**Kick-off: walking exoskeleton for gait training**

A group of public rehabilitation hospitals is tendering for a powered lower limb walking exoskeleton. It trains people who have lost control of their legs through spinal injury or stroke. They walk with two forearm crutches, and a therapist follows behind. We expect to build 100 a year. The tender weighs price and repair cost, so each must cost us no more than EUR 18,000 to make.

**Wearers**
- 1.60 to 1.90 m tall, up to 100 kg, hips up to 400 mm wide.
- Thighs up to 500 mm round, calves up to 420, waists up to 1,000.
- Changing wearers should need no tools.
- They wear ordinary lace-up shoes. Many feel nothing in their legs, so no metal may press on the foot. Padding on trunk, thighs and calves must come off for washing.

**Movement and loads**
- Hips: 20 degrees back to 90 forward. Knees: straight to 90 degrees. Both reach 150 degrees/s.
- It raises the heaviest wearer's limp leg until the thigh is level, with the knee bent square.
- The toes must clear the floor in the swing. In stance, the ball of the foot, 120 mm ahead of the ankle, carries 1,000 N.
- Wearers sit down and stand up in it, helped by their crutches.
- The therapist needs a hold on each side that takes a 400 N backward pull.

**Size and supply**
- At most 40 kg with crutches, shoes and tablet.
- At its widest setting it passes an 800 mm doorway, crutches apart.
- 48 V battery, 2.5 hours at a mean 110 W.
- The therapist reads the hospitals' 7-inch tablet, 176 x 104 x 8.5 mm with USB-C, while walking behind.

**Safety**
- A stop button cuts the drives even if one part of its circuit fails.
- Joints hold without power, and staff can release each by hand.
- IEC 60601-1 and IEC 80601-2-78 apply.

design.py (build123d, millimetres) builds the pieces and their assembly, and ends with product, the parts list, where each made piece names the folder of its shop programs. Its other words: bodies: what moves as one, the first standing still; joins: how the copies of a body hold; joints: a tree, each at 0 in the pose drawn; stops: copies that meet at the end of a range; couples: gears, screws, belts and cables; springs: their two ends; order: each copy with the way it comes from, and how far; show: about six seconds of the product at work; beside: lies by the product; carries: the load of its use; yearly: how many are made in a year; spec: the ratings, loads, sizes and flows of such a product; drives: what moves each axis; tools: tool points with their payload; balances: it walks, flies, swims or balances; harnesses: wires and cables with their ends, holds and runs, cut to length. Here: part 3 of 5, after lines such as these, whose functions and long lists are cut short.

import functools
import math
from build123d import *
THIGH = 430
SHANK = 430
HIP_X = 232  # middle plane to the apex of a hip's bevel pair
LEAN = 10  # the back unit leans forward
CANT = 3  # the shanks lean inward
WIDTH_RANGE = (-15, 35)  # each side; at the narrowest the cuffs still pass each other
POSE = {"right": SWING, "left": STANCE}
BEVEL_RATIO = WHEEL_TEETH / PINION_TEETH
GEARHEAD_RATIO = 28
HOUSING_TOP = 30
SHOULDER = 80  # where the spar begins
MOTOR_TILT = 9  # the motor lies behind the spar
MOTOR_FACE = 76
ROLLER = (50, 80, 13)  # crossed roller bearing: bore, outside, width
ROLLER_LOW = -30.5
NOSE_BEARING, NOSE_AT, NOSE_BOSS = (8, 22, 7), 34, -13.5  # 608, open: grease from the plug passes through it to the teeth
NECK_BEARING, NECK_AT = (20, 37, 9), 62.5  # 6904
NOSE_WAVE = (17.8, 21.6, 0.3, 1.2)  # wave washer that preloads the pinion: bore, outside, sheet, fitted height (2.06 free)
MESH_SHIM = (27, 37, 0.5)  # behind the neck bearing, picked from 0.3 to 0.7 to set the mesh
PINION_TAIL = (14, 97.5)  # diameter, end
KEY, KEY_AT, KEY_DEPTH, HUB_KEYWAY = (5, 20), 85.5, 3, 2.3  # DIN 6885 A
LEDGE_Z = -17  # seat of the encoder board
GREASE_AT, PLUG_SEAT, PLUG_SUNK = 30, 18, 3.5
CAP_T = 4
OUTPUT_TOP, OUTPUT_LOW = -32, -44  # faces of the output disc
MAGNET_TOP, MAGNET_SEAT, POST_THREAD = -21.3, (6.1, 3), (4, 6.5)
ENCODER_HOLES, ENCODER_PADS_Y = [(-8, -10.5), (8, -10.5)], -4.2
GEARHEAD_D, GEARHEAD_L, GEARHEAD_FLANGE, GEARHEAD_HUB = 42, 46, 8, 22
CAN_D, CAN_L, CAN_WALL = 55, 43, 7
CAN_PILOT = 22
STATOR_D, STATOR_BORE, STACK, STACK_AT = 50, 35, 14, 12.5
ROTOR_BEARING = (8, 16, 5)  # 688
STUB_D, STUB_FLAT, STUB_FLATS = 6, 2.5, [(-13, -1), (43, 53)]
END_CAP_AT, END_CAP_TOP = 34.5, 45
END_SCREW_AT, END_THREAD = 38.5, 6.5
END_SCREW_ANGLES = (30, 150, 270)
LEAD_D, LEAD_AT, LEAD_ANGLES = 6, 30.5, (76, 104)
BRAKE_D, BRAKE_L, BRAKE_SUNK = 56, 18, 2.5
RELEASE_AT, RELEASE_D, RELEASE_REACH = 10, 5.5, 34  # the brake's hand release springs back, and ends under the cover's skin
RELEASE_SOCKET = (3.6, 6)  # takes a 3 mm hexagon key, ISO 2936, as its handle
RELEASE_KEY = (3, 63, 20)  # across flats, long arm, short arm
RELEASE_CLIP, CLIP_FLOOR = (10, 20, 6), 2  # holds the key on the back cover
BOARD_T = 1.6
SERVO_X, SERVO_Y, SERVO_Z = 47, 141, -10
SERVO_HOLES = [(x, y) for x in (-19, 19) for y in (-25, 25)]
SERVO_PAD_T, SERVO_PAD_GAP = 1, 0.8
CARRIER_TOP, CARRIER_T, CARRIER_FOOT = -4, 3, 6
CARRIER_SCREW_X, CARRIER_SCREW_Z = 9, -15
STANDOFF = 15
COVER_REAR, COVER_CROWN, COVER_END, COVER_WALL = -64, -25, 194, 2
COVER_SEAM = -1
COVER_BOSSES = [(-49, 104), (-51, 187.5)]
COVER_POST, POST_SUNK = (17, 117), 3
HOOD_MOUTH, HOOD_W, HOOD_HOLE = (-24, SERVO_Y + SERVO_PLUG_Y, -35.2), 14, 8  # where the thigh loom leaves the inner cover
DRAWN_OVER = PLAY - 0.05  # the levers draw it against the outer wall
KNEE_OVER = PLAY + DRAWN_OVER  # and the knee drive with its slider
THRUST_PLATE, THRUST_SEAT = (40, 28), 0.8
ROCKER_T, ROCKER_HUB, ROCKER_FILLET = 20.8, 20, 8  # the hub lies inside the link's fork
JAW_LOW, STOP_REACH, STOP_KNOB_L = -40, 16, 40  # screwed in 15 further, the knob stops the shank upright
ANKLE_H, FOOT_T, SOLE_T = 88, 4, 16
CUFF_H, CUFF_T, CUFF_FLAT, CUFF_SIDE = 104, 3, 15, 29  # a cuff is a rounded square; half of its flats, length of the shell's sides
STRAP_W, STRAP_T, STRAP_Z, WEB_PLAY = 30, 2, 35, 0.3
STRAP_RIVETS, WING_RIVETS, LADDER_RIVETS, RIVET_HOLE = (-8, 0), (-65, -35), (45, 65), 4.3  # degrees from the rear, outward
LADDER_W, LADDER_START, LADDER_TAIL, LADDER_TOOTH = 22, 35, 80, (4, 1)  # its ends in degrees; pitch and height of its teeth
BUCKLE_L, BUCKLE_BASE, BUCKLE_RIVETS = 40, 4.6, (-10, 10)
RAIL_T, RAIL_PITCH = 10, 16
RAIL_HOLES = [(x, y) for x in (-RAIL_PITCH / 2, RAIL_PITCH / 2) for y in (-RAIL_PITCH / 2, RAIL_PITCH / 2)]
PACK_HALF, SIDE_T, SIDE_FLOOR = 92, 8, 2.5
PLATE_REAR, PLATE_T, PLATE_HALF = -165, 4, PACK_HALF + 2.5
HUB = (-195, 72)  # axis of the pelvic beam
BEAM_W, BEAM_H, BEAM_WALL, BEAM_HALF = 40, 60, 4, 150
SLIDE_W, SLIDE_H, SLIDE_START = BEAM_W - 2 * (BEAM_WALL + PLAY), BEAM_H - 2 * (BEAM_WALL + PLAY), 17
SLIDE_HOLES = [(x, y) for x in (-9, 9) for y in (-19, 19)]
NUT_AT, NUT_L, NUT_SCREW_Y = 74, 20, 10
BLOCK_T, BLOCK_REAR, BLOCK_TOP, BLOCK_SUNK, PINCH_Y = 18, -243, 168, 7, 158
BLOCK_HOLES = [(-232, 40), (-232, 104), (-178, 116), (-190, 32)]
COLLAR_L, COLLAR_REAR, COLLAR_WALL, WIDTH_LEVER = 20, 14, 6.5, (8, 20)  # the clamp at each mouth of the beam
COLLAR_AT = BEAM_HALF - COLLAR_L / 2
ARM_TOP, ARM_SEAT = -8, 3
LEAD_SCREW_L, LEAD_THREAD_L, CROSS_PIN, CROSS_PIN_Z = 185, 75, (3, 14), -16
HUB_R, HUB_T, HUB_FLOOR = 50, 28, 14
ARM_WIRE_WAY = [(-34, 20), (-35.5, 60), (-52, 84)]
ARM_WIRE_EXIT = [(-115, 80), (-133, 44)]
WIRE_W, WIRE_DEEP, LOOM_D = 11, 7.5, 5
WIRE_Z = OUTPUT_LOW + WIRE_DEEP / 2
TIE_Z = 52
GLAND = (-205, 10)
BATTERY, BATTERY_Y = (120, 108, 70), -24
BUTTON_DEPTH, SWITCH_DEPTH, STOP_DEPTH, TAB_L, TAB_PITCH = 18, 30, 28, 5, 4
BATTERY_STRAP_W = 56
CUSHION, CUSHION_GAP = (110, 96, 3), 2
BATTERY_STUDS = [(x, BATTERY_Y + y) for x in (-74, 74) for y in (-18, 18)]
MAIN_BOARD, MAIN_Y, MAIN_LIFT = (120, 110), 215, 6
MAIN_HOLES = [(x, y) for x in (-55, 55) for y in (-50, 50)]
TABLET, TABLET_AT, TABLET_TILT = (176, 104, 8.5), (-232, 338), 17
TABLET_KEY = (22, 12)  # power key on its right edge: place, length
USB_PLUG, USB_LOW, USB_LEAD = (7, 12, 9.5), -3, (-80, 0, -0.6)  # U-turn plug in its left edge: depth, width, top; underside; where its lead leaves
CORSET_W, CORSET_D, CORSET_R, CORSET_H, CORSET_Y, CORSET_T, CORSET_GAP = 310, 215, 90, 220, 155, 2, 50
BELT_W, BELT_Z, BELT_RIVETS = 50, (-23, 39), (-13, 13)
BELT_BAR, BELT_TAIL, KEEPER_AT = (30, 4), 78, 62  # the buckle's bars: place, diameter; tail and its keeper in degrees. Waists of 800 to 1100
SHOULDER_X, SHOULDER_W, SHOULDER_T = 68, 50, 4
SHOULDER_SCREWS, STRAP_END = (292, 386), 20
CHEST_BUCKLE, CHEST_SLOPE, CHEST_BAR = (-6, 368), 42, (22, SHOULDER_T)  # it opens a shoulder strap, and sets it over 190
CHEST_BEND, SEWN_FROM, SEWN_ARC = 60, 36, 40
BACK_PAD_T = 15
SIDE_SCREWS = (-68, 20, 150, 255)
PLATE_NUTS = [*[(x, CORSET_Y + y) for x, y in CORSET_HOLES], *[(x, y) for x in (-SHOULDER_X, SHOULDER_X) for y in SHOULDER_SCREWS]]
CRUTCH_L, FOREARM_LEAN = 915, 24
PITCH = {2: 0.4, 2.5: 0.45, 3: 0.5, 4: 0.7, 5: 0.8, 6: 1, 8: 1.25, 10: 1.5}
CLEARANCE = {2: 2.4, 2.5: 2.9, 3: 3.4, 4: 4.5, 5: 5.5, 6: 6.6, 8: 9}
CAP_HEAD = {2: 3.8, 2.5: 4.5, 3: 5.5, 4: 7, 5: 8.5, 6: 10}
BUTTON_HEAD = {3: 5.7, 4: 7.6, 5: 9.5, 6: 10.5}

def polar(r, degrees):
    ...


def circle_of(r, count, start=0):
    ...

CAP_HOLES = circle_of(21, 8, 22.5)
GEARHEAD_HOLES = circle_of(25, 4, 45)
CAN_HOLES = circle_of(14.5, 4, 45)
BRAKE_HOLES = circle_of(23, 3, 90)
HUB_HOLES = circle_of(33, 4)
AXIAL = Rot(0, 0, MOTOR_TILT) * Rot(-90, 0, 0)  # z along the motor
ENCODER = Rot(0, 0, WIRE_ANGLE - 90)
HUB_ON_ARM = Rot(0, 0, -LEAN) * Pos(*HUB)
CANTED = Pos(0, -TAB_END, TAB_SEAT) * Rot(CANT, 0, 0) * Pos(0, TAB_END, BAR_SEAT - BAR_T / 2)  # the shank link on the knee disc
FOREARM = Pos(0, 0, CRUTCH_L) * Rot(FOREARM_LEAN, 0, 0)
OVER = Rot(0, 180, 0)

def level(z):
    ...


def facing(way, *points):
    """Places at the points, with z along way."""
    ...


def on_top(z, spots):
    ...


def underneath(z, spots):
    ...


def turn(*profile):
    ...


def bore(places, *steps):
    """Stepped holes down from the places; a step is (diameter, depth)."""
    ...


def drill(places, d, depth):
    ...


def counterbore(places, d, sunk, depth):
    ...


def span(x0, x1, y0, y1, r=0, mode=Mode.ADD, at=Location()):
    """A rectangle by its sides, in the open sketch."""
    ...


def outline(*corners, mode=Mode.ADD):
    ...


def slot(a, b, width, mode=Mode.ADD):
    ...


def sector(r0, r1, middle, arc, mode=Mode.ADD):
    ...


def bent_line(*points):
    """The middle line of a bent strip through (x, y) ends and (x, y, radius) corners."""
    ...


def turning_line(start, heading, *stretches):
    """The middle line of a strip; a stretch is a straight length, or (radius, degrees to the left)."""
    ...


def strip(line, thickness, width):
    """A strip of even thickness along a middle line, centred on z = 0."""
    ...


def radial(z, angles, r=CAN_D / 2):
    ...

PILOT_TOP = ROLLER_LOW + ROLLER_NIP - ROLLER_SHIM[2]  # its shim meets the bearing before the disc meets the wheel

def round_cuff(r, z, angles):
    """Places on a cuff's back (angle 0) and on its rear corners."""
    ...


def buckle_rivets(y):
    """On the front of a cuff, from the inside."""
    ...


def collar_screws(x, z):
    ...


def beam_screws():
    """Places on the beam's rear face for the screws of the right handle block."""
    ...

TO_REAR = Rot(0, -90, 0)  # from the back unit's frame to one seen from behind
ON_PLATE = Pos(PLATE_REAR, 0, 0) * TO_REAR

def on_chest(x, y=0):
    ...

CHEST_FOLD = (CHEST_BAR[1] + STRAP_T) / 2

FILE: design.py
def shoulder_line():
    x = PLATE_REAR + PLATE_T + SHOULDER_T / 2
    return bent_line((x, SHOULDER_SCREWS[1] - STRAP_END), (x, 410, 25), (-62, 566, 90), (66, 545, 70), (*on_chest(88), CHEST_BEND), on_chest(SEWN_FROM))


def make_shoulder_strap():
    with BuildPart() as strap:
        strip(shoulder_line(), SHOULDER_T, SHOULDER_W)
        drill(facing((-1, 0, 0), (PLATE_REAR + PLATE_T, SHOULDER_SCREWS[1], 0)), 6, SHOULDER_T)
    return strap.part


def buckle_loop_line():
    bend, r = SEWN_FROM + shoulder_line()[-1].length, CHEST_BEND - CHEST_FOLD
    (x, y), leg = polar(r, SEWN_ARC - 90), bend - CHEST_BAR[0]
    return turning_line((bend + x, CHEST_BEND + y), 180 + SEWN_ARC, (r, -SEWN_ARC), leg, (CHEST_FOLD, 180), leg, (r + 2 * CHEST_FOLD, SEWN_ARC))


def make_buckle_loop():
    """Round the buckle's fixed bar, and sewn to both faces of the shoulder strap."""
    with BuildPart() as loop:
        strip(buckle_loop_line(), STRAP_T, STRAP_W)
    return loop.part


def side_strap_line():
    x, bar = PLATE_REAR + PLATE_T + STRAP_T / 2, on_chest(-CHEST_BAR[0], CHEST_FOLD)
    return [*bent_line((x, SHOULDER_SCREWS[0] - STRAP_END), (x, 316, 16), (*on_chest(-52, CHEST_FOLD), 50), bar),
            *turning_line(bar, CHEST_SLOPE, (CHEST_FOLD, -180), 15, (50 + 2 * CHEST_FOLD, -30), 75)]


def make_side_strap():
    """From the back plate under the arm, round the buckle's bar and back as a tail."""
    with BuildPart() as strap:
        strip(side_strap_line(), STRAP_T, STRAP_W)
        drill(facing((-1, 0, 0), (PLATE_REAR + PLATE_T, SHOULDER_SCREWS[0], 0)), 6, STRAP_T)
    return strap.part


def make_back_pad():
    """One between the shoulder straps, one across the sacrum."""
    with BuildPart() as pad:
        with BuildSketch():
            RectangleRounded(80, 130, 20)
        extrude(amount=BACK_PAD_T)
    return pad.part


# ======== Bought parts

def hex_socket(top, across, depth):
    with BuildSketch(level(top)) as socket:
        RegularPolygon(across / 2, 6, major_radius=False)
    extrude(socket.sketch, -depth, mode=Mode.SUBTRACT)


def shank_of(d, length):
    return [(d / 2, 0.1 * d - length), (0.4 * d, -length), (0, -length)]


def make_cap_screw(d, length):
    r = CAP_HEAD[d] / 2
    with BuildPart() as screw:
        turn((0, d), (r - 0.1 * d, d), (r, 0.9 * d), (r, 0), (d / 2, 0), *shank_of(d, length))
        hex_socket(d, 0.8 * d, 0.55 * d)
    return screw.part


def make_button_screw(d, length):
    r, h = BUTTON_HEAD[d] / 2, 0.55 * d
    with BuildPart() as screw:
        turn((0, h), (0.45 * r, h), (0.9 * r, 0.4 * h), (r, 0), (d / 2, 0), *shank_of(d, length))
        hex_socket(h, 0.62 * d, 0.6 * h)
    return screw.part


def make_flat_screw(d, length):
    with BuildPart() as screw:
        turn((0, 0), (1.12 * d, 0), (d / 2, -0.62 * d), *shank_of(d, length))
        hex_socket(0, 0.62 * d, 0.44 * d)
    return screw.part


def revolved(*profile):
    with BuildPart() as part:
        turn(*profile)
    return part.part


def make_ring(inside, outside, low, high):
    return revolved((inside / 2, low), (outside / 2, low), (outside / 2, high), (inside / 2, high))


def make_shim(size):
    return make_ring(size[0], size[1] - 0.1, 0, size[2])


def make_wave_washer(inside, outside, sheet, height):
    def rim(d):
        return Edge.make_spline([(*polar(d / 2, a), (height - sheet) / 2 * (1 + math.cos(math.radians(3 * a)))) for a in range(0, 360, 10)], periodic=True)

    with BuildPart() as washer:
        extrude(Face.make_surface_from_curves(rim(inside), rim(outside)), amount=sheet, dir=(0, 0, 1))
    return washer.part


def make_dowel(d, length):
    return revolved((0, 0), (0.45 * d, 0), (d / 2, 0.2 * d), (d / 2, length - 0.08 * d), (0.42 * d, length), (0, length))


def make_spring_pin(d, length):
    with BuildPart() as pin:
        turn((0.3 * d, 0), (0.4 * d, 0), (d / 2, -0.2 * d), (d / 2, 0.2 * d - length), (0.4 * d, -length), (0.3 * d, -length))
        with BuildSketch():
            span(-0.06 * d, 0.06 * d, -d, 0)
        extrude(amount=-length, mode=Mode.SUBTRACT)
    return pin.part


def ball_track(size, gap):
    """Where the rings of a ball bearing meet; the balls are a ridge on the outer one, and run in the inner one's groove."""
    section, width = size[1] - size[0], size[2]
    land, groove = (size[0] / 2 + share * section + gap for share in (0.16, 0.11))
    low, high = 0.35 * width + gap, 0.65 * width - gap
    return [(land, width), (land, high), (groove, high), (groove, low), (land, low), (land, 0)]


def make_inner_ring(size):
    r, width = size[0] / 2, size[2]
    return revolved((r + 0.3, 0), (r, 0.3), (r, width - 0.3), (r + 0.3, width), *ball_track(size, 0))


def make_outer_ring(size):
    r, width = size[1] / 2, size[2]
    return revolved((r - 0.3, 0), (r, 0.3), (r, width - 0.3), (r - 0.3, width), *ball_track(size, 0.05))


def make_roller_ring(outer):
    """One ring of the crossed roller bearing; the rollers are a ridge on the inner one."""
    face, edge, width = (32.4, ROLLER[1] / 2, ROLLER[2]) if outer else (31.9, ROLLER[0] / 2, ROLLER[2])
    lead = edge - 0.6 if outer else edge + 0.6
    return revolved((face, 0), (lead, 0), (edge, 0.6), (edge, width - 0.6), (lead, width), (face, width), (face, width / 2 + 3.4), (35.8 if outer else 35.6, width / 2), (face, width / 2 - 3.4))


def make_flanged_bush(d, outside, length, flange):
    wall, r = (outside - d) / 2, outside / 2
    return revolved((d / 2, wall), (flange / 2, wall), (flange / 2, 0), (r, 0), (r, wall + 0.6 - length), (r - 0.2, wall - length), (d / 2, wall - length))


def make_key():
    with BuildPart() as key:
        with BuildSketch():
            SlotOverall(KEY[1], KEY[0], rotation=90)
        extrude(amount=KEY[0])
    return key.part


def make_gearhead_case():
    pilot, nose, hub = NECK_BEARING[1] / 2 - 0.02, NECK_AT + NECK_BEARING[2] + MESH_SHIM[2] - MOTOR_FACE, GEARHEAD_HUB / 2
    with BuildPart() as case:
        with BuildSketch():
            RectangleRounded(GEARHEAD_D + 2, GEARHEAD_D + 2, 4)
            Circle(hub + 1, mode=Mode.SUBTRACT)
        extrude(amount=GEARHEAD_FLANGE)
        turn((hub, 0), (16, 0), (16, nose), (pilot - 0.4, nose), (pilot, nose + 0.4), (pilot, 0), (GEARHEAD_D / 2, 0), (GEARHEAD_D / 2, GEARHEAD_L),
             (CAN_PILOT / 2, GEARHEAD_L), (CAN_PILOT / 2, GEARHEAD_L - 2.3), (9, GEARHEAD_L - 2.3), (9, 31.05), (16, 31.05), (16, 21.95), (hub, 21.95))
        drill(on_top(GEARHEAD_FLANGE, GEARHEAD_HOLES), CLEARANCE[4], GEARHEAD_FLANGE)
        drill(on_top(GEARHEAD_L, CAN_HOLES), 3, 7)
    return case.part


def make_gearhead_output():
    """The planet carrier's hollow, keyed shaft."""
    with BuildPart() as output:
        turn((0, 26), (15, 26), (15, 22), (GEARHEAD_HUB / 2 - 0.05, 22), (GEARHEAD_HUB / 2 - 0.05, 0), (PINION_TAIL[0] / 2, 0), (PINION_TAIL[0] / 2, 22), (0, 22))
        with BuildSketch():
            span(-KEY[0] / 2, KEY[0] / 2, 0, PINION_TAIL[0] / 2 + HUB_KEYWAY)
        extrude(amount=22, mode=Mode.SUBTRACT)
    return output.part


def flatted_bore(low, high):
    with BuildSketch(level(low)) as hole:
        Circle(STUB_D / 2)
        span(-STUB_D, STUB_D, STUB_FLAT + 0.02, STUB_D, mode=Mode.SUBTRACT)
    extrude(hole.sketch, high - low, mode=Mode.SUBTRACT)


def make_gearhead_input():
    """The first sun gear's hub."""
    with BuildPart() as sun:
        turn((0, 26.05), (15, 26.05), (15, 31), (8.95, 31), (8.95, GEARHEAD_L - 2.5), (0, GEARHEAD_L - 2.5))
        flatted_bore(GEARHEAD_L - 13, GEARHEAD_L)
    return sun.part


def make_motor_stator():
    outer, inner = STATOR_D / 2 - 1.6, STATOR_BORE / 2 + 1.3
    with BuildPart() as stator:
        turn((STATOR_BORE / 2, 0), (inner, 0), (inner, -3), (inner + 1, -4), (outer - 1, -4), (outer, -3), (outer, 0), (STATOR_D / 2, 0), (STATOR_D / 2, STACK),
             (outer, STACK), (outer, STACK + 5.2), (inner, STACK + 5.2), (inner, STACK), (STATOR_BORE / 2, STACK))
        with BuildSketch():
            with PolarLocations(STATOR_BORE / 2, 18):
                Rectangle(2.4, 1.2)
        extrude(amount=STACK, mode=Mode.SUBTRACT)
    return stator.part


def make_brake_body():
    with BuildPart() as brake:
        turn((5, 0), (BRAKE_D / 2, 0), (BRAKE_D / 2, BRAKE_L), (5, BRAKE_L), (5, 6.1), (20.5, 6.1), (20.5, 1.9), (5, 1.9))
        counterbore(on_top(BRAKE_L, BRAKE_HOLES), 2.5, BRAKE_SUNK, BRAKE_L)
        with BuildSketch(Plane.XZ.offset(BRAKE_D / 2 - 1)):
            with Locations((0, RELEASE_AT)):
                Circle(RELEASE_D / 2)
        extrude(amount=RELEASE_REACH + 1 - BRAKE_D / 2)
        drill(facing((0, -1, 0), (0, -RELEASE_REACH, RELEASE_AT)), *RELEASE_SOCKET)
    return brake.part


def make_brake_disc():
    with BuildPart() as disc:
        turn((0, 2), (20, 2), (20, 6), (0, 6))
        flatted_bore(2, 6)
    return disc.part


def make_standoff():
    with BuildPart() as standoff:
        with BuildSketch():
            RegularPolygon(2.75, 6, major_radius=False)
        extrude(amount=STANDOFF)
        turn((0, 0), (1.5, 0), *shank_of(3, 6))
        drill(on_top(STANDOFF, [(0, 0)]), 3, 7)
    return standoff.part


def make_hex_nut(d, across, height):
    with BuildPart() as nut:
        with BuildSketch():
            RegularPolygon(across / 2, 6, major_radius=False)
            Circle(d / 2, mode=Mode.SUBTRACT)
        extrude(amount=height)
    return nut.part


def make_gland():
    with BuildPart() as gland:
        turn((3.5, -8), (6, -8), (6, 5.5), (8.3, 5.5), (8.3, 16), (6, 22), (LOOM_D / 2 + 0.35, 22), (LOOM_D / 2 + 0.35, 12), (3.5, 11))
        with BuildSketch():
            RegularPolygon(7.5, 6, major_radius=False)
            Circle(3.5, mode=Mode.SUBTRACT)
        extrude(amount=3.5)
    return gland.part


def make_grommet(hole, inside, wall, barb):
    r = hole / 2
    return revolved((inside / 2, 1), (r + 0.9, 1), (r + 0.9, 0), (r, 0), (r, -wall), (r + barb, -wall), (r, -wall - 1), (inside / 2, -wall - 1))


def make_cable_clamp():
    """A slit rubber block that the arm's lid squeezes round the loom."""
    with BuildPart() as clamp:
        Box(WIRE_W, WIRE_DEEP + 0.4, 8)
        Cylinder(LOOM_D / 2, 8, mode=Mode.SUBTRACT)
    return clamp.part


def make_tie_mount():
    with BuildPart() as mount:
        add(make_slab((19, 19, 1.2), 1.5))
        with BuildSketch(Plane.YZ):
            span(-4, 4, 1.2, 3.6)
            span(-2.2, 2.2, 1.2, 2.6, mode=Mode.SUBTRACT)
        extrude(amount=2.5, both=True)
    return mount.part


def make_release_key():
    """Its long arm lies along z, its short arm along y."""
    size, long_arm, short_arm = RELEASE_KEY
    with BuildPart() as key:
        with BuildLine(Plane.YZ):
            FilletPolyline((0, 0), (0, long_arm - size / 2), (short_arm - size / 2, long_arm - size / 2), radius=1.5 * size)
        with BuildSketch():
            outline(*circle_of(size / math.sqrt(3), 6, 30))
        sweep()
    return key.part


def make_release_clip():
    with BuildPart() as clip:
        add(make_slab(RELEASE_CLIP, 1))
        with BuildSketch(level(CLIP_FLOOR)):
            Rectangle(RELEASE_KEY[0] + 0.6, RELEASE_CLIP[1])
        extrude(amount=RELEASE_CLIP[2] - CLIP_FLOOR, mode=Mode.SUBTRACT)
    return clip.part


def make_rivet(grip):
    return revolved((0, 2.4), (2, 1.8), (3.5, 0), (2, 0), (2, -grip), (3.5, -grip), (2, -grip - 1.8), (0, -grip - 2.4))


def make_cam_lever():
    """Closed: the handle lies along -y over its thrust plate."""
    with BuildPart() as lever:
        with BuildSketch():
            SlotOverall(*THRUST_PLATE)
        extrude(amount=3)
        with BuildSketch(Plane.YZ) as side:
            with Locations((0, 12)):
                Circle(10)
            outline((0, 21.5), (-35, 18), (-92, 13), (-92, 8), (-40, 11), (0, 8))
        extrude(amount=12, both=True)
        with BuildSketch(level(3)):
            span(-20, 20, -100, 20)
            outline((-10, 15), (-9, -35), (-11.5, -79), (11.5, -79), (9, -35), (10, 15), mode=Mode.SUBTRACT)
            with Locations((0, -79)):
                Circle(11.5, mode=Mode.SUBTRACT)
        extrude(amount=25, mode=Mode.SUBTRACT)
        turn((0, 0), (4, 0), *shank_of(8, 20))
    return lever.part


def make_clamp_lever(d, length, reach=63):
    with BuildPart() as lever:
        turn((0, 20), (6, 20), (7, 19), (7, 4), (d / 2 + 2, 4), (d / 2 + 2, 0), (d / 2, 0), *shank_of(d, length))
        with BuildSketch(Plane.YZ) as side:
            outline((0, 9), (reach, 24), (reach, 30), (0, 18))
            fillet(side.vertices().group_by(Axis.X)[-1], 2.5)
        extrude(amount=4.5, both=True)
    return lever.part


def make_ring_pin(grip):
    with BuildPart() as pin:
        turn((0, 10), (2.5, 10), (2.5, 2), (5, 2), (5, 0), (3, 0), *shank_of(6, grip + 7))
        with Locations(Pos(0, 0, 19) * Rot(0, 90, 0)):
            Torus(11.7, 0.9)
    return pin.part


def make_stop_knob():
    with BuildPart() as knob:
        turn((0, 13), (9, 13), (10, 12), (10, 3), (6, 2), (6, 0), (4, 0), *shank_of(8, STOP_KNOB_L))
        with BuildSketch(level(2)):
            with PolarLocations(11, 12):
                Circle(1.8)
        extrude(amount=14, mode=Mode.SUBTRACT)
    return knob.part


def make_ratchet_buckle():
    """Riveted to the webbing at y = 0. The ladder runs between base and pawl, and the lever stands out."""
    way = BUCKLE_BASE + STRAP_T + LADDER_TOOTH[1] - 0.2
    with BuildPart() as buckle:
        with BuildSketch():
            span(-BUCKLE_L / 2, BUCKLE_L / 2, -way - 4, 0, 1.5)
        extrude(amount=STRAP_W / 2, both=True)
        with BuildSketch():
            slot((12, -way - 5), (-8, -22), 8)
            with Locations((-8, -22)):
                Circle(7)
        extrude(amount=12, both=True)
        with BuildSketch():
            span(-BUCKLE_L, BUCKLE_L, -way, -BUCKLE_BASE)
        extrude(amount=LADDER_W / 2 + WEB_PLAY, both=True, mode=Mode.SUBTRACT)
        bore(buckle_rivets(0), (RIVET_HOLE, 0), (RIVET_HOLE, 2), (8, 2), (8, BUCKLE_BASE))
    return buckle.part


def make_ladder_strap(r):
    """From its rivets on the shell's outer side through the ratchet, and on as a tail."""
    corner = r + STRAP_T / 2 - CUFF_FLAT
    x, y = polar(corner, 90 + LADDER_START)
    line = turning_line((x - CUFF_FLAT, y + CUFF_FLAT), 180 + LADDER_START, (corner, 90 - LADDER_START), 2 * CUFF_FLAT + STRAP_T + BUCKLE_BASE,
                        (corner, 90), CUFF_FLAT + BUCKLE_L / 2, (corner - 2, LADDER_TAIL))
    toothed, (pitch, height) = Wire(line[2:]), LADDER_TOOTH
    with BuildPart() as ladder:
        strip(line, STRAP_T, LADDER_W)
        with BuildSketch():
            for k in range(1, int(toothed.length / pitch) - 1):
                u = k * pitch / toothed.length
                with Locations(Plane(toothed @ u, toothed % u, (0, 0, 1)).location):
                    outline((0, 0), (0, -STRAP_T / 2 - height), (1, -STRAP_T / 2 - height), (pitch - 0.2, 0))
        extrude(amount=LADDER_W / 2 - 2, both=True)
        drill(round_cuff(r + STRAP_T, 0, LADDER_RIVETS), RIVET_HOLE, STRAP_T + 1)
    return ladder.part


def make_side_release(width, bar):
    """Webbing comes in at z = 0 and goes round a bar; the bridge over each bar nips the tail."""
    (at, d), half = bar, width / 2 + WEB_PLAY
    nip = d + 2 * STRAP_T - 0.4
    with BuildPart() as buckle:
        with BuildSketch():
            RectangleRounded(2 * at + 24, width + 10, 4)
            with Locations((0, -width / 2 - 12), (0, width / 2 + 12)):
                Circle(14, mode=Mode.SUBTRACT)
            for end in (Rot(), Rot(0, 0, 180)):
                span(at - d / 2 - STRAP_T - 1, at + 3, -half, half, mode=Mode.SUBTRACT, at=end)
        extrude(amount=nip + 3.2)
        with BuildSketch():
            for end in (Rot(), Rot(0, 0, 180)):
                span(at, at + 13, -half, half, at=end)
        extrude(amount=nip, mode=Mode.SUBTRACT)
        with BuildSketch(Plane.XZ):
            for way in (-1, 1):
                slot((way * at, STRAP_T + d / 2), (way * (at + 9), STRAP_T + d / 2), d)
        extrude(amount=half, both=True)
    return buckle.part


def make_belt_keeper():
    """A three-bar slide round a belt and its tail, on the corset's corner."""
    nip = CORSET_R + BELT_BAR[1] + 2 * STRAP_T - 0.2
    with BuildPart() as keeper:
        with BuildSketch():
            sector(CORSET_R, nip + 3, 90, 20)
        extrude(amount=BELT_W / 2 + 4, both=True)
        with BuildSketch():
            sector(CORSET_R + 0.6, CORSET_R + STRAP_T, 90, 22)
            sector(nip - STRAP_T + 0.4, nip, 90, 22)
            for way in (-1, 1):
                sector(CORSET_R - 1, nip + 4, 90 + 4.5 * way, 5)
        extrude(amount=BELT_W / 2, both=True, mode=Mode.SUBTRACT)
    return keeper.part


def make_slab(size, r):
    with BuildPart() as slab:
        with BuildSketch():
            RectangleRounded(*size[:2], r)
        extrude(amount=size[2])
    return slab.part


def usb_tongue(grow, mode):
    with BuildSketch(Plane.YZ.offset(-TABLET[0] / 2)) as tongue:
        with Locations((0, CUSHION_GAP + TABLET[2] / 2)):
            SlotOverall(8.25 + grow, 2.4 + grow)  # USB Type-C
    extrude(tongue.sketch, 6.5 + grow, mode=mode)


def make_tablet():
    with BuildPart() as tablet:
        add(make_slab(TABLET, 6).moved(Pos(0, 0, CUSHION_GAP)))
        with BuildSketch(Plane.YZ.offset(TABLET[0] / 2)):
            with Locations((TABLET_KEY[0], CUSHION_GAP + TABLET[2] / 2)):
                SlotOverall(TABLET_KEY[1], 2.5)
        extrude(amount=0.8)
        usb_tongue(0.08, Mode.SUBTRACT)
    return tablet.part


def make_tablet_plug():
    edge = -TABLET[0] / 2
    with BuildPart() as plug:
        with BuildSketch(Plane.XZ):
            span(edge - USB_PLUG[0], edge, USB_LOW, USB_PLUG[2], 1)
            span(edge - USB_PLUG[0], USB_LEAD[0], USB_LOW, CUSHION_GAP - 0.2, 1)
        extrude(amount=USB_PLUG[1] / 2, both=True)
        usb_tongue(0, Mode.ADD)
    return plug.part


def make_battery():
    with BuildPart() as battery:
        add(make_slab((*BATTERY[:2], BATTERY[2] + 2), 6))
        with BuildSketch(level(BATTERY[2])):  # groove for the strap
            Rectangle(BATTERY[0], BATTERY_STRAP_W + 0.4)
        extrude(amount=2, mode=Mode.SUBTRACT)
        chamfer(battery.edges().filter_by(Axis.Y).filter_by_position(Axis.Z, BATTERY[2], BATTERY[2]), 1.5)
    return battery.part


def switch_body(tabs, *profile):
    """A panel switch with solder tabs at its inner end."""
    with BuildPart() as switch:
        turn(*profile)
        with BuildSketch(level(profile[-1][1])):
            with GridLocations(TAB_PITCH, 0, tabs, 1):
                Rectangle(0.5, 2.2)
        extrude(amount=-TAB_L)
    return switch.part


def make_push_button(d, depth):
    return switch_body(2, (0, 2), (0.37 * d, 2), (0.37 * d, 1.6), (d / 2 + 1, 1.6), (d / 2 + 1.5, 0), (d / 2, 0), (d / 2, -12), (d / 2 - 1, -12), (d / 2 - 1, -depth), (0, -depth))


def make_stop_button():
    return switch_body(4, (0, 27), (11, 26), (15, 22), (15, 16), (7, 13), (7, 5), (10, 5), (10, 0), (8, 0), (8, -10), (7.5, -10), (7.5, -STOP_DEPTH), (0, -STOP_DEPTH))


def shoe_plan(z, toe, inset):
    """A level section of the right shoe: x forward, y inward."""
    points = [(0.45 * toe, -3 + inset), (0.84 * toe - inset, 12 + inset), (toe - 2 * inset, 52), (0.86 * toe - inset, 86 - inset), (0.5 * toe, 84 + toe / 14 - inset),
              (-18, 85 - inset), (-59 + inset, 74 - inset), (-72 + inset, 44), (-59 + inset, 12 + inset), (-28, -3 + inset)]
    return Face(Wire([Edge.make_spline([Vector(x, y, z) for x, y in points], periodic=True, parameters=list(range(len(points) + 1)))]))


SHOE_LEVELS = [(0, 208), (18, 202), (36, 150), (54, 92), (74, 55)]  # height over the insole, reach toward the toe

LACES, LACE_Y, LACE_D = range(50, 110, 13), (30, 70), 3.5
TREAD, TREAD_GROOVE = (-40, -15, 70, 95, 120, 145, 170), (7, 3.5)


@functools.cache
def make_shoe_upper_right():
    with BuildPart() as upper:
        loft([shoe_plan(z + 2, toe, 0) for z, toe in SHOE_LEVELS])
        with BuildSketch(level(SHOE_LEVELS[1][0])):  # crossed laces
            for x in LACES:
                for a, b in (LACE_Y, LACE_Y[::-1]):
                    slot((x, a), (x + LACES.step, b), LACE_D)
        extrude(amount=ANKLE_H, mode=Mode.INTERSECT)
        loft([shoe_plan(z, toe, 0) for z, toe in SHOE_LEVELS])
        loft([shoe_plan(z + {0: -1, 74: 1}.get(z, -1.5), toe, 2.5) for z, toe in SHOE_LEVELS], mode=Mode.SUBTRACT)
        with BuildSketch(Plane.XZ):  # the collar dips under the ankle
            with Locations((-3, ANKLE_H)):
                Ellipse(60, 54)
        extrude(amount=120, both=True, mode=Mode.SUBTRACT)
    return upper.part


@functools.cache
def make_shoe_sole_right():
    with BuildPart() as sole:
        loft([shoe_plan(z, SHOE_LEVELS[0][1], inset) for z, inset in ((-SOLE_T, 0), (-SOLE_T / 2, -2.5), (0, -1))])
        with BuildSketch(Plane.XZ):
            with Locations(*[(x, -SOLE_T) for x in TREAD]):
                RectangleRounded(TREAD_GROOVE[0], 2 * TREAD_GROOVE[1], 2)
        extrude(amount=120, both=True, mode=Mode.SUBTRACT)
    return sole.part


def make_crutch_handle():
    """Socket, forearm stem and open cuff in one moulding; z up the tube, y forward."""
    with BuildPart() as handle:
        turn((11, CRUTCH_L - 95), (15, CRUTCH_L - 95), (20, CRUTCH_L - 20), (21, CRUTCH_L + 18), (0, CRUTCH_L + 18), (0, CRUTCH_L - 30), (11, CRUTCH_L - 30))
        for z, w, d in ((-5, 15, 19), (90, 13, 15), (190, 16, 9)):
            with BuildSketch(Plane(FOREARM).offset(z)):
                Ellipse(w, d)
        loft()
        with BuildPart():
            with BuildSketch(Plane(FOREARM * Pos(0, 50, 150))):
                Circle(50)
                Circle(46, mode=Mode.SUBTRACT)
                span(-18, 18, 0, 60, mode=Mode.SUBTRACT)
            extrude(amount=85)
            with BuildSketch(Plane(FOREARM * Plane.YZ.location)):
                outline((12, 149), (105, 149), (105, 208))
            extrude(amount=60, both=True, mode=Mode.SUBTRACT)
        with BuildSketch(Plane(FOREARM * Plane.XZ.location)):
            Circle(16)
        extrude(amount=-45)
    return handle.part


def make_crutch_tube():
    return revolved((8, 25), (9.5, 25), (9.5, 290), (11, 290), (11, CRUTCH_L - 30), (9.8, CRUTCH_L - 30), (9.8, 293), (8, 293))


# ======== Where each copy goes, in the order of assembly

class Frame:
    """A place on a body. With hand -1, whatever is placed on it is mirrored in x."""

    def __init__(self, body, place=Location(), hand=1):
        self.body, self.place, self.hand = body, place, hand

    def __mul__(self, step):
        if isinstance(step, list):
            return [self * s for s in step]
        if self.hand < 0:
            p = Plane(step)
            step = Plane((-p.origin.X, p.origin.Y, p.origin.Z), (p.x_dir.X, -p.x_dir.Y, -p.x_dir.Z), (-p.z_dir.X, p.z_dir.Y, p.z_dir.Z)).location
        return Frame(self.body, self.place * step, self.hand)

    def on(self, body):
        return Frame(body, self.place, self.hand)

    def mirrored(self):
        return Frame(self.body, self.place, -self.hand)

    def either_side(self):
        """For a piece that is the same from both sides: turned over, it is its own mirror image."""
        return self * OVER if self.hand < 0 else self

    def at(self, x=0, y=0, z=0):
        return [round(v, 3) for v in (self.place * Pos(self.hand * x, y, z)).position]

    def way(self, x=0, y=0, z=0):
        return [round(v, 6) for v in ((self.place * Pos(self.hand * x, y, z)).position - self.place.position).normalized()]

    def axis(self):
        return self.way(z=self.hand)


PLACES, BODIES, ORDER, JOINS, JOINTS, STOPS, COUPLES, DRIVES, SPRINGS, TOOLS = {}, {"trunk": []}, [], [], [], [], [], [], [], []
BENCH = [ORDER]


def fit(piece, frames):
    """Adds copies of a piece and gives their names."""
    names = []
    for frame in frames if isinstance(frames, list) else [frames]:
        PLACES.setdefault(piece, []).append(frame.place)
        names.append(f"{piece}-{len(PLACES[piece])}")
        BODIES.setdefault(frame.body, []).append(names[-1])
    return names if isinstance(frames, list) else names[0]


def step(names, way, travel):
    BENCH[-1].append({"put": names, "in_place": way} if isinstance(way, str) else {"put": names, "from": way, "travel": travel})


def put(piece, frames, travel=30, way=None, join=None):
    """Fits copies as the next step; each comes down its own z unless a way is given."""
    many = frames if isinstance(frames, list) else [frames]
    names, ways = fit(piece, many), [way or frame.way(z=1) for frame in many]
    for k, w in enumerate(ways):
        if w not in ways[:k]:
            step([name for name, own in zip(names, ways) if own == w], w, travel)
    JOINS.extend([name, *join] for name in names if join)
    return names if isinstance(frames, list) else names[0]


def begin(group):
    BENCH[-1].append({"group": group, "steps": []})
    BENCH.append(BENCH[-1][-1]["steps"])


def finish(way, travel):
    BENCH.pop()
    step(["@" + BENCH[-1][-1]["group"]], way, travel)


def joint(name, kind, on, moves, axis, **more):
    JOINTS.append({"name": name, "type": kind, "on": on.body, "moves": moves.body, "at": moves.at(), "axis": axis, **more})


def travel_stops(name, ends, *pair):
    STOPS.extend({"joint": name, "at": at, "between": list(pair)} for at in ends)


def put_bearing(name, outer, inner_body, way, travel):
    rings = [fit(f"{name} outer ring", outer), fit(f"{name} inner ring", outer.on(inner_body))]
    step(rings, way, travel)
    return rings


def build_drive(name, base, output, angle, sense, loom=False):
    """Gears, motor and bearings in a housing. The output stands at angle, which grows with the joint's value times sense."""
    axial, outward, inward = base * AXIAL, base.way(z=1), base.way(z=-1)
    along, back = axial.way(z=1), axial.way(z=-1)
    pinion_frame = (axial * Rot(0, 0, BEVEL_RATIO * (angle - MOTOR_TILT))).on(f"{name} pinion")
    motor = axial * Pos(0, 0, MOTOR_FACE + GEARHEAD_L) * Rot(0, 0, -90)
    rotor_frame, turning = motor.on(f"{name} rotor"), (base * Rot(0, 0, angle)).on(output)
    housing = put("Housing A" if base.hand > 0 else "Housing B", base)
    put("Nose wave washer", axial * Pos(0, 0, NOSE_AT - NOSE_WAVE[3]), 50)
    begin(f"{name} pinion")  # bearings are pressed on by their inner rings at the bench, and slide into their seats
    pinion = put("Bevel pinion", pinion_frame)
    nose = put_bearing("Nose bearing", axial * Pos(0, 0, NOSE_AT), pinion_frame.body, back, 15)
    neck = put_bearing("Neck bearing", axial * Pos(0, 0, NECK_AT), pinion_frame.body, along, 40)
    put("Key", pinion_frame * Pos(0, PINION_TAIL[0] / 2 - KEY_DEPTH, KEY_AT) * Rot(-90, 0, 0), 8, join=(pinion, "press"))
    finish(along, 50)
    put("Mesh shim", axial * Pos(0, 0, NECK_AT + NECK_BEARING[2]))
    face = Pos(0, 0, MOTOR_FACE)
    gearhead = [fit("Gearhead case", axial * face), fit("Gearhead output", pinion_frame * face), fit("Gearhead input", rotor_frame * Pos(0, 0, -GEARHEAD_L))]
    step(gearhead, along, 50)
    put("Cap screw M4x16, thread lock", axial * on_top(MOTOR_FACE + GEARHEAD_FLANGE, GEARHEAD_HOLES))
    can = put("Motor can", motor)
    put("Flat screw M3x12, thread lock", motor * on_top(CAN_WALL, CAN_HOLES), 55)
    stator = put("Motor stator", motor * Pos(0, 0, STACK_AT), 45, join=(can, "glue"))
    put("Grommet", motor * radial(LEAD_AT, LEAD_ANGLES), 8)
    begin(f"{name} rotor")
    shaft = put("Rotor shaft", rotor_frame)
    rotor = put("Motor rotor", rotor_frame * Pos(0, 0, STACK_AT), 50, join=(shaft, "glue"))
    front = put_bearing("Rotor bearing", motor * Pos(0, 0, CAN_WALL - ROTOR_BEARING[2]), rotor_frame.body, back, 25)
    rear = put_bearing("Rotor bearing", motor * Pos(0, 0, END_CAP_AT), rotor_frame.body, along, 25)
    finish(along, 65)
    put("Rotor wave washer", motor * Pos(0, 0, END_CAP_AT + ROTOR_BEARING[2]))
    put("Motor end cap", motor)
    put("Flat screw M3x8, thread lock", motor * radial(END_SCREW_AT, END_SCREW_ANGLES), 12)
    coil = fit("Brake", motor * Pos(0, 0, END_CAP_TOP))
    step([coil, fit("Brake disc", rotor_frame * Pos(0, 0, END_CAP_TOP))], along, 20)
    put("Cap screw M2.5x20, thread lock", motor * on_top(END_CAP_TOP + BRAKE_L - BRAKE_SUNK, BRAKE_HOLES))
    begin(f"{name} encoder")  # its leads are soldered on at the bench
    encoder = put("Encoder board", base * ENCODER * Pos(0, 0, LEDGE_Z) * OVER)
    finish(inward, 30)
    put("Cap screw M2x5, thread lock", base * ENCODER * underneath(LEDGE_Z - BOARD_T, ENCODER_HOLES))
    guide = put("Loom guide A" if base.hand > 0 else "Loom guide B", base, 30, inward) if loom else None
    wheel = put("Bevel wheel", turning, 30, inward)
    put_bearing("Joint bearing", turning * Pos(0, 0, ROLLER_LOW), base.body, inward, 25)  # H7 and h6; cap and output disc clamp its rings
    put("Bearing cap", base * Pos(0, 0, ROLLER_LOW) * OVER)
    put("Flat screw M4x12, thread lock", base * underneath(ROLLER_LOW - CAP_T, CAP_HOLES))
    put("Grease plug", base * Rot(0, 0, MOTOR_TILT) * Pos(0, GREASE_AT, HOUSING_TOP - PLUG_SUNK))
    JOINS.extend([inner, journal, "press"] for (_, inner), journal in ((nose, pinion), (neck, pinion), (front, shaft), (rear, shaft)))
    joint(f"{name} pinion", "hinge", base, pinion_frame * Pos(0, 0, NECK_AT), axial.axis())
    joint(f"{name} rotor", "hinge", base, rotor_frame * Pos(0, 0, STACK_AT), axial.axis())
    COUPLES.append({"follows": f"{name} pinion", "drive": name, "ratio": sense * BEVEL_RATIO, "between": [pinion, wheel]})
    COUPLES.append({"follows": f"{name} rotor", "drive": f"{name} pinion", "ratio": GEARHEAD_RATIO, "between": [gearhead[2], gearhead[1]], "unit": True})
    # 0.42 N m and 3800 rpm through 123 to 1 at 88%; the gearhead's 24 N m limits the peak
    # The brake holds about 100 N m at the joint. It is the gearhead's slip clutch too: it lets go at 22.4 N m of its output
    DRIVES.append({"joint": name, "by": [stator, rotor], "rated": 45, "peak": 102, "speed": 185, "brake": True})
    return {"name": name, "base": base, "motor": motor, "housing": housing, "stator": stator, "gearhead": gearhead[0], "brake": coil, "encoder": encoder, "guide": guide}


def mount_servo_board(drive):
    middle = drive["base"] * Pos(SERVO_X, 0, 0)
    drive["carrier"] = put("Board carrier", middle, 40, middle.way(z=-1))
    put("Cap screw M4x12, thread lock", middle * facing((0, 1, 0), *[(x, SHOULDER + CARRIER_FOOT, CARRIER_SCREW_Z) for x in (-CARRIER_SCREW_X, CARRIER_SCREW_X)]), 14)
    face = middle * Pos(0, SERVO_Y, SERVO_Z) * OVER
    put("Thermal pad", face * Pos(0, 0, -SERVO_PAD_T), join=(drive["carrier"], "glue"))  # it clings by its own tack until the board squeezes it
    drive["board"] = put("Servo board", face * Rot(0, 0, 90 - 90 * face.hand))  # its plugs face the motor on either hand
    drive["standoff"] = put("Standoff", face * on_top(BOARD_T, SERVO_HOLES))[-1]


def close_covers(drive, guard):
    base, hand = drive["base"], "A" if drive["base"].hand > 0 else "B"
    begin(f"{drive['name']} cover")
    cover = put(f"Outer motor cover {hand}", base)
    put("Insert", base * underneath(COVER_SEAM, COVER_BOSSES), join=(cover, "press"))  # all inserts are melted in
    if guard:
        put("Cover guard", base * Pos(-1, COVER_END - 31, HOUSING_TOP), join=(cover, "glue"))
    finish(base.way(z=1), 50)
    begin(f"{drive['name']} inner cover")
    inner = put(f"Inner motor cover {hand}", base)
    put("Insert", base * Pos(*COVER_POST, COVER_SEAM), join=(inner, "press"))
    finish(base.way(z=-1), 70)
    drive["bushing"] = put("Loom bushing", base * HOOD, 8)  # it is slit, and goes round the loom
    put("Flat screw M3x8, thread lock", base * underneath(-HOUSING_TOP, [(SERVO_X + x, SERVO_Y + y) for x, y in SERVO_HOLES]))
    put("Cap screw M3x16, thread lock", base * underneath(COVER_SEAM - 11, COVER_BOSSES), 40)
    put("Cap screw M3x35, thread lock", base * Pos(*COVER_POST, HOUSING_TOP - POST_SUNK), 40)
    put("Inspection plug", base * Pos(0, 0, HOUSING_TOP - PLUG_SUNK))


def dress_output(frame, disc):
    """Shim, seal and encoder magnet on an output disc."""
    put("Bearing shim", frame * Pos(0, 0, PILOT_TOP), 40)
    put("Joint seal", frame * Pos(0, 0, OUTPUT_TOP), 40, join=(disc, "glue"))
    post = put("Magnet post", frame)
    put("Flat screw M4x12, thread lock", frame * Pos(0, 0, OUTPUT_LOW) * OVER)
    put("Encoder magnet", frame * Pos(0, 0, MAGNET_TOP - 3), join=(post, "glue"))  # magnetised across its diameter


def build_cuff(limb, frame, r, centre, arm_z):
    cuff = frame * Plane((0, *centre), (0, 0, -1), (0, 1, 0)).location
    rail = cuff * Plane((0, r, 0), (0, 0, -1), (0, 1, 0)).location
    put("Cuff rail", rail)
    spots = on_top(RAIL_T, [(0, arm_z - centre[1] + y) for y in (-RAIL_PITCH / 2, RAIL_PITCH / 2)])
    if limb == "Shank":
        put("Cuff lever", rail * [spot * Rot(0, 0, -90) for spot in spots], 20)  # the handles point down, clear of the thigh when the knee bends
    else:
        put("Bright screw M5x20, thread lock", rail * spots, 20)  # levers would lie on the seat
    shell = put(f"{limb} cuff shell", cuff.either_side(), 20, cuff.way(y=-1))
    put("Button screw M5x12, thread lock", rail * underneath(-CUFF_T, RAIL_HOLES))
    wing = put(f"{limb} cuff wing", cuff.either_side(), 20, cuff.way(y=-1))
    for z in (-STRAP_Z, STRAP_Z):
        ring = cuff * Pos(0, 0, z)
        strap = put(f"{limb} strap", ring.either_side(), way="threaded")
        buckle = put("Ratchet buckle", (ring * Pos(0, -r - STRAP_T, 0)).either_side(), 15, cuff.way(y=-1))
        put("Belt rivet", ring * buckle_rivets(-r), 8, join=(buckle, "stake"))
        put(f"{limb} ladder strap", ring.either_side(), way="threaded", join=(buckle, "clamp"))
        put("Cuff rivet", ring * round_cuff(r + STRAP_T, 0, STRAP_RIVETS + LADDER_RIVETS), 8, join=(shell, "stake"))
        put("Cuff rivet", ring * round_cuff(r + STRAP_T, 0, WING_RIVETS), 8, join=(wing, "stake"))
        put(f"{limb} strap pad", ring * Rot(0, 0, 180), 15, cuff.way(y=1), (strap, "glue"))  # hook-and-loop tape
    put(f"{limb} cuff pad", cuff, 110, cuff.way(z=-1), (shell, "glue"))  # hook-and-loop tape: it comes off for washing
    return shell, cuff


def leg_places(hip, knee, ankle):
    """Thigh, knee drive, shank, ankle fork, rocker and insole of the right leg, from its hip."""
    thigh = Rot(0, 0, hip)
    knee_drive = thigh * Pos(0, -THIGH, KNEE_OVER)
    shank = knee_drive * Rot(0, 0, -knee)
    fork = shank * CANTED * Pos(0, -SHANK, -DRAWN_OVER)
    rocker = fork * Rot(0, 0, ankle)
    return thigh, knee_drive, shank, fork, rocker, rocker * Pos(0, 0, -ROCKER_T / 2) * Rot(-CANT, 0, 0) * Pos(0, -ANKLE_H, 0) * Rot(-90, 0, 0)


HIP_Z = SOLE_T - min((leg_places(*POSE["left"])[-1] * Pos(x, y, 0)).position.Y for x in (-60, 180) for y in (0, 95))  # the left sole stands on the floor
SIDES = {name: Frame("trunk", hand=hand) * Plane((0, 0, HIP_Z), (0, 1, 0), (1, 0, 0)).location for name, hand in (("right", 1), ("left", -1))}
BACK = {name: side * Rot(0, 0, -LEAN) for name, side in SIDES.items()}
PLATE = BACK["right"] * ON_PLATE
ON_WALL = Pos(-205, 172, PACK_HALF - SIDE_FLOOR) * OVER
HOOD = Pos(*HOOD_MOUTH) * TO_REAR
CABLE_CLAMPS = [Plane(Vector(*a, WIRE_Z) + (Vector(b) - Vector(a)) * share, (a[1] - b[1], b[0] - a[0], 0), Vector(b) - Vector(a)).location
                for (b, a), share in ((ARM_WIRE_EXIT, 0.5), (ARM_WIRE_WAY[:2], 0.5))]
GLANDS, TIE_MOUNTS, BLOCKS = {}, {}, {}


def on_beam(z, lift=0):
    return Pos(HUB[0] - BEAM_W / 2 - lift, HUB[1], z) * TO_REAR


def build_frame():
    plate = put("Back plate", PLATE)
    put("Clinch nut", PLATE * on_top(0, PLATE_NUTS), join=(plate, "press"))
    put("Clinch stud", PLATE * on_top(-PLATE_T, BATTERY_STUDS), join=(plate, "press"))
    put("Clinch standoff", PLATE * Pos(0, MAIN_Y, 0) * on_top(-PLATE_T, MAIN_HOLES), join=(plate, "press"))
    for side, back in BACK.items():
        put(f"Side plate {side}", back)
        put("Button screw M4x10, thread lock", back * facing((1, 0, 0), *[(PLATE_REAR + PLATE_T, y, PACK_HALF - SIDE_T / 2) for y in SIDE_SCREWS]))
    beam = put("Pelvic beam", BACK["right"] * Pos(*HUB), 260)
    TIE_MOUNTS.update(zip(("left", "middle", "right"), put("Tie mount", BACK["right"] * [on_beam(z) for z in (-TIE_Z, 0, TIE_Z)], join=(beam, "glue"))))
    for side, back in BACK.items():
        GLANDS[side] = put("Cable gland", back * Pos(*GLAND, PACK_HALF))
        BLOCKS[side] = put("Handle block", (back * Pos(0, 0, PACK_HALF + BLOCK_T / 2)).either_side(), 70, back.way(z=1))
        put("Cap screw M5x25, thread lock", back * on_top(PACK_HALF + BLOCK_T, BLOCK_HOLES))
        put("Cap screw M4x25, thread lock", back * facing((-1, 0, 0), *[(BLOCK_REAR + BLOCK_SUNK, HUB[1] + y, z) for _, y, z in beam_screws()]), 35)
        put("Width collar", (back * Pos(*HUB, COLLAR_AT)).either_side(), 30, back.way(z=1))
        put("Button screw M4x10, thread lock", back * Pos(*HUB) * collar_screws(BEAM_W / 2 + COLLAR_WALL, COLLAR_AT))


def build_pelvis_side(side):
    beam = BACK[side] * Pos(*HUB)
    arm_frame = (SIDES[side] * Pos(0, 0, HIP_X)).on(f"{side} hip arm")
    hub = arm_frame * HUB_ON_ARM * Pos(0, 0, ARM_TOP)
    wheel, outward = hub.on(f"{side} hand wheel"), beam.way(z=1)
    begin(f"{side} slide")
    slide = put("Pelvic slide", beam.on(arm_frame.body))
    nut = put("Width nut", (beam * Pos(0, 0, NUT_AT)).either_side(), 40, beam.way(x=-1))
    finish(outward, 130)
    put("Cap screw M5x10, thread lock", beam * facing((-1, 0, 0), *[(-BEAM_W / 2, y, NUT_AT) for y in (-NUT_SCREW_Y, NUT_SCREW_Y)]))
    arm = put(f"Hip arm {side}", arm_frame)
    put("Cap screw M6x25, thread lock", hub * on_top(-19, SLIDE_HOLES), 50)
    put("Spindle bush", hub, join=(arm, "press"))
    begin(f"{side} lead screw")
    spindle = put("Width spindle", wheel)
    rod = put("Lead screw", wheel, 30, wheel.way(z=-1))
    put("Cross pin", wheel * radial(CROSS_PIN_Z, [90], CROSS_PIN[1] / 2), join=(spindle, "press"))
    finish(outward, 195)
    begin(f"{side} hub")
    cap = put("Pelvic hub", hub)
    put("Spindle bush", hub * Pos(0, 0, 6) * OVER, join=(cap, "press"))
    finish(outward, 30)
    put("Cap screw M5x14, thread lock", hub * on_top(HUB_FLOOR - 7.5, HUB_HOLES), 40)
    put("Hand wheel", wheel)
    put("Cap screw M4x8, thread lock", wheel * Pos(0, 0, HUB_T - 3.5))
    put("Width lever", beam * Pos(-SLIDE_W / 2 - WIDTH_LEVER[1], 0, COLLAR_AT) * TO_REAR * Rot(0, 0, 180))
    joint(f"{side} width", "slide", beam, hub, outward, range=list(WIDTH_RANGE), holds_by=[rod, nut])
    joint(f"{side} hand wheel", "hinge", hub, wheel, outward, range=[360 * end / PITCH[10] for end in WIDTH_RANGE])
    COUPLES.append({"follows": f"{side} width", "drive": f"{side} hand wheel", "ratio": PITCH[10] / 360, "between": [nut, rod]})
    travel_stops(f"{side} width", WIDTH_RANGE, slide, nut)
    return arm_frame, arm


def lock_pin(name, limb, frame):
    pin = frame.on(f"{name} {limb.lower()} pin")
    put(f"{limb} lock pin", pin, 60)
    joint(pin.body, "slide", frame, pin, pin.way(z=1), range=[0, 60], loose=True)  # its sprung ball keeps it in until it is pulled
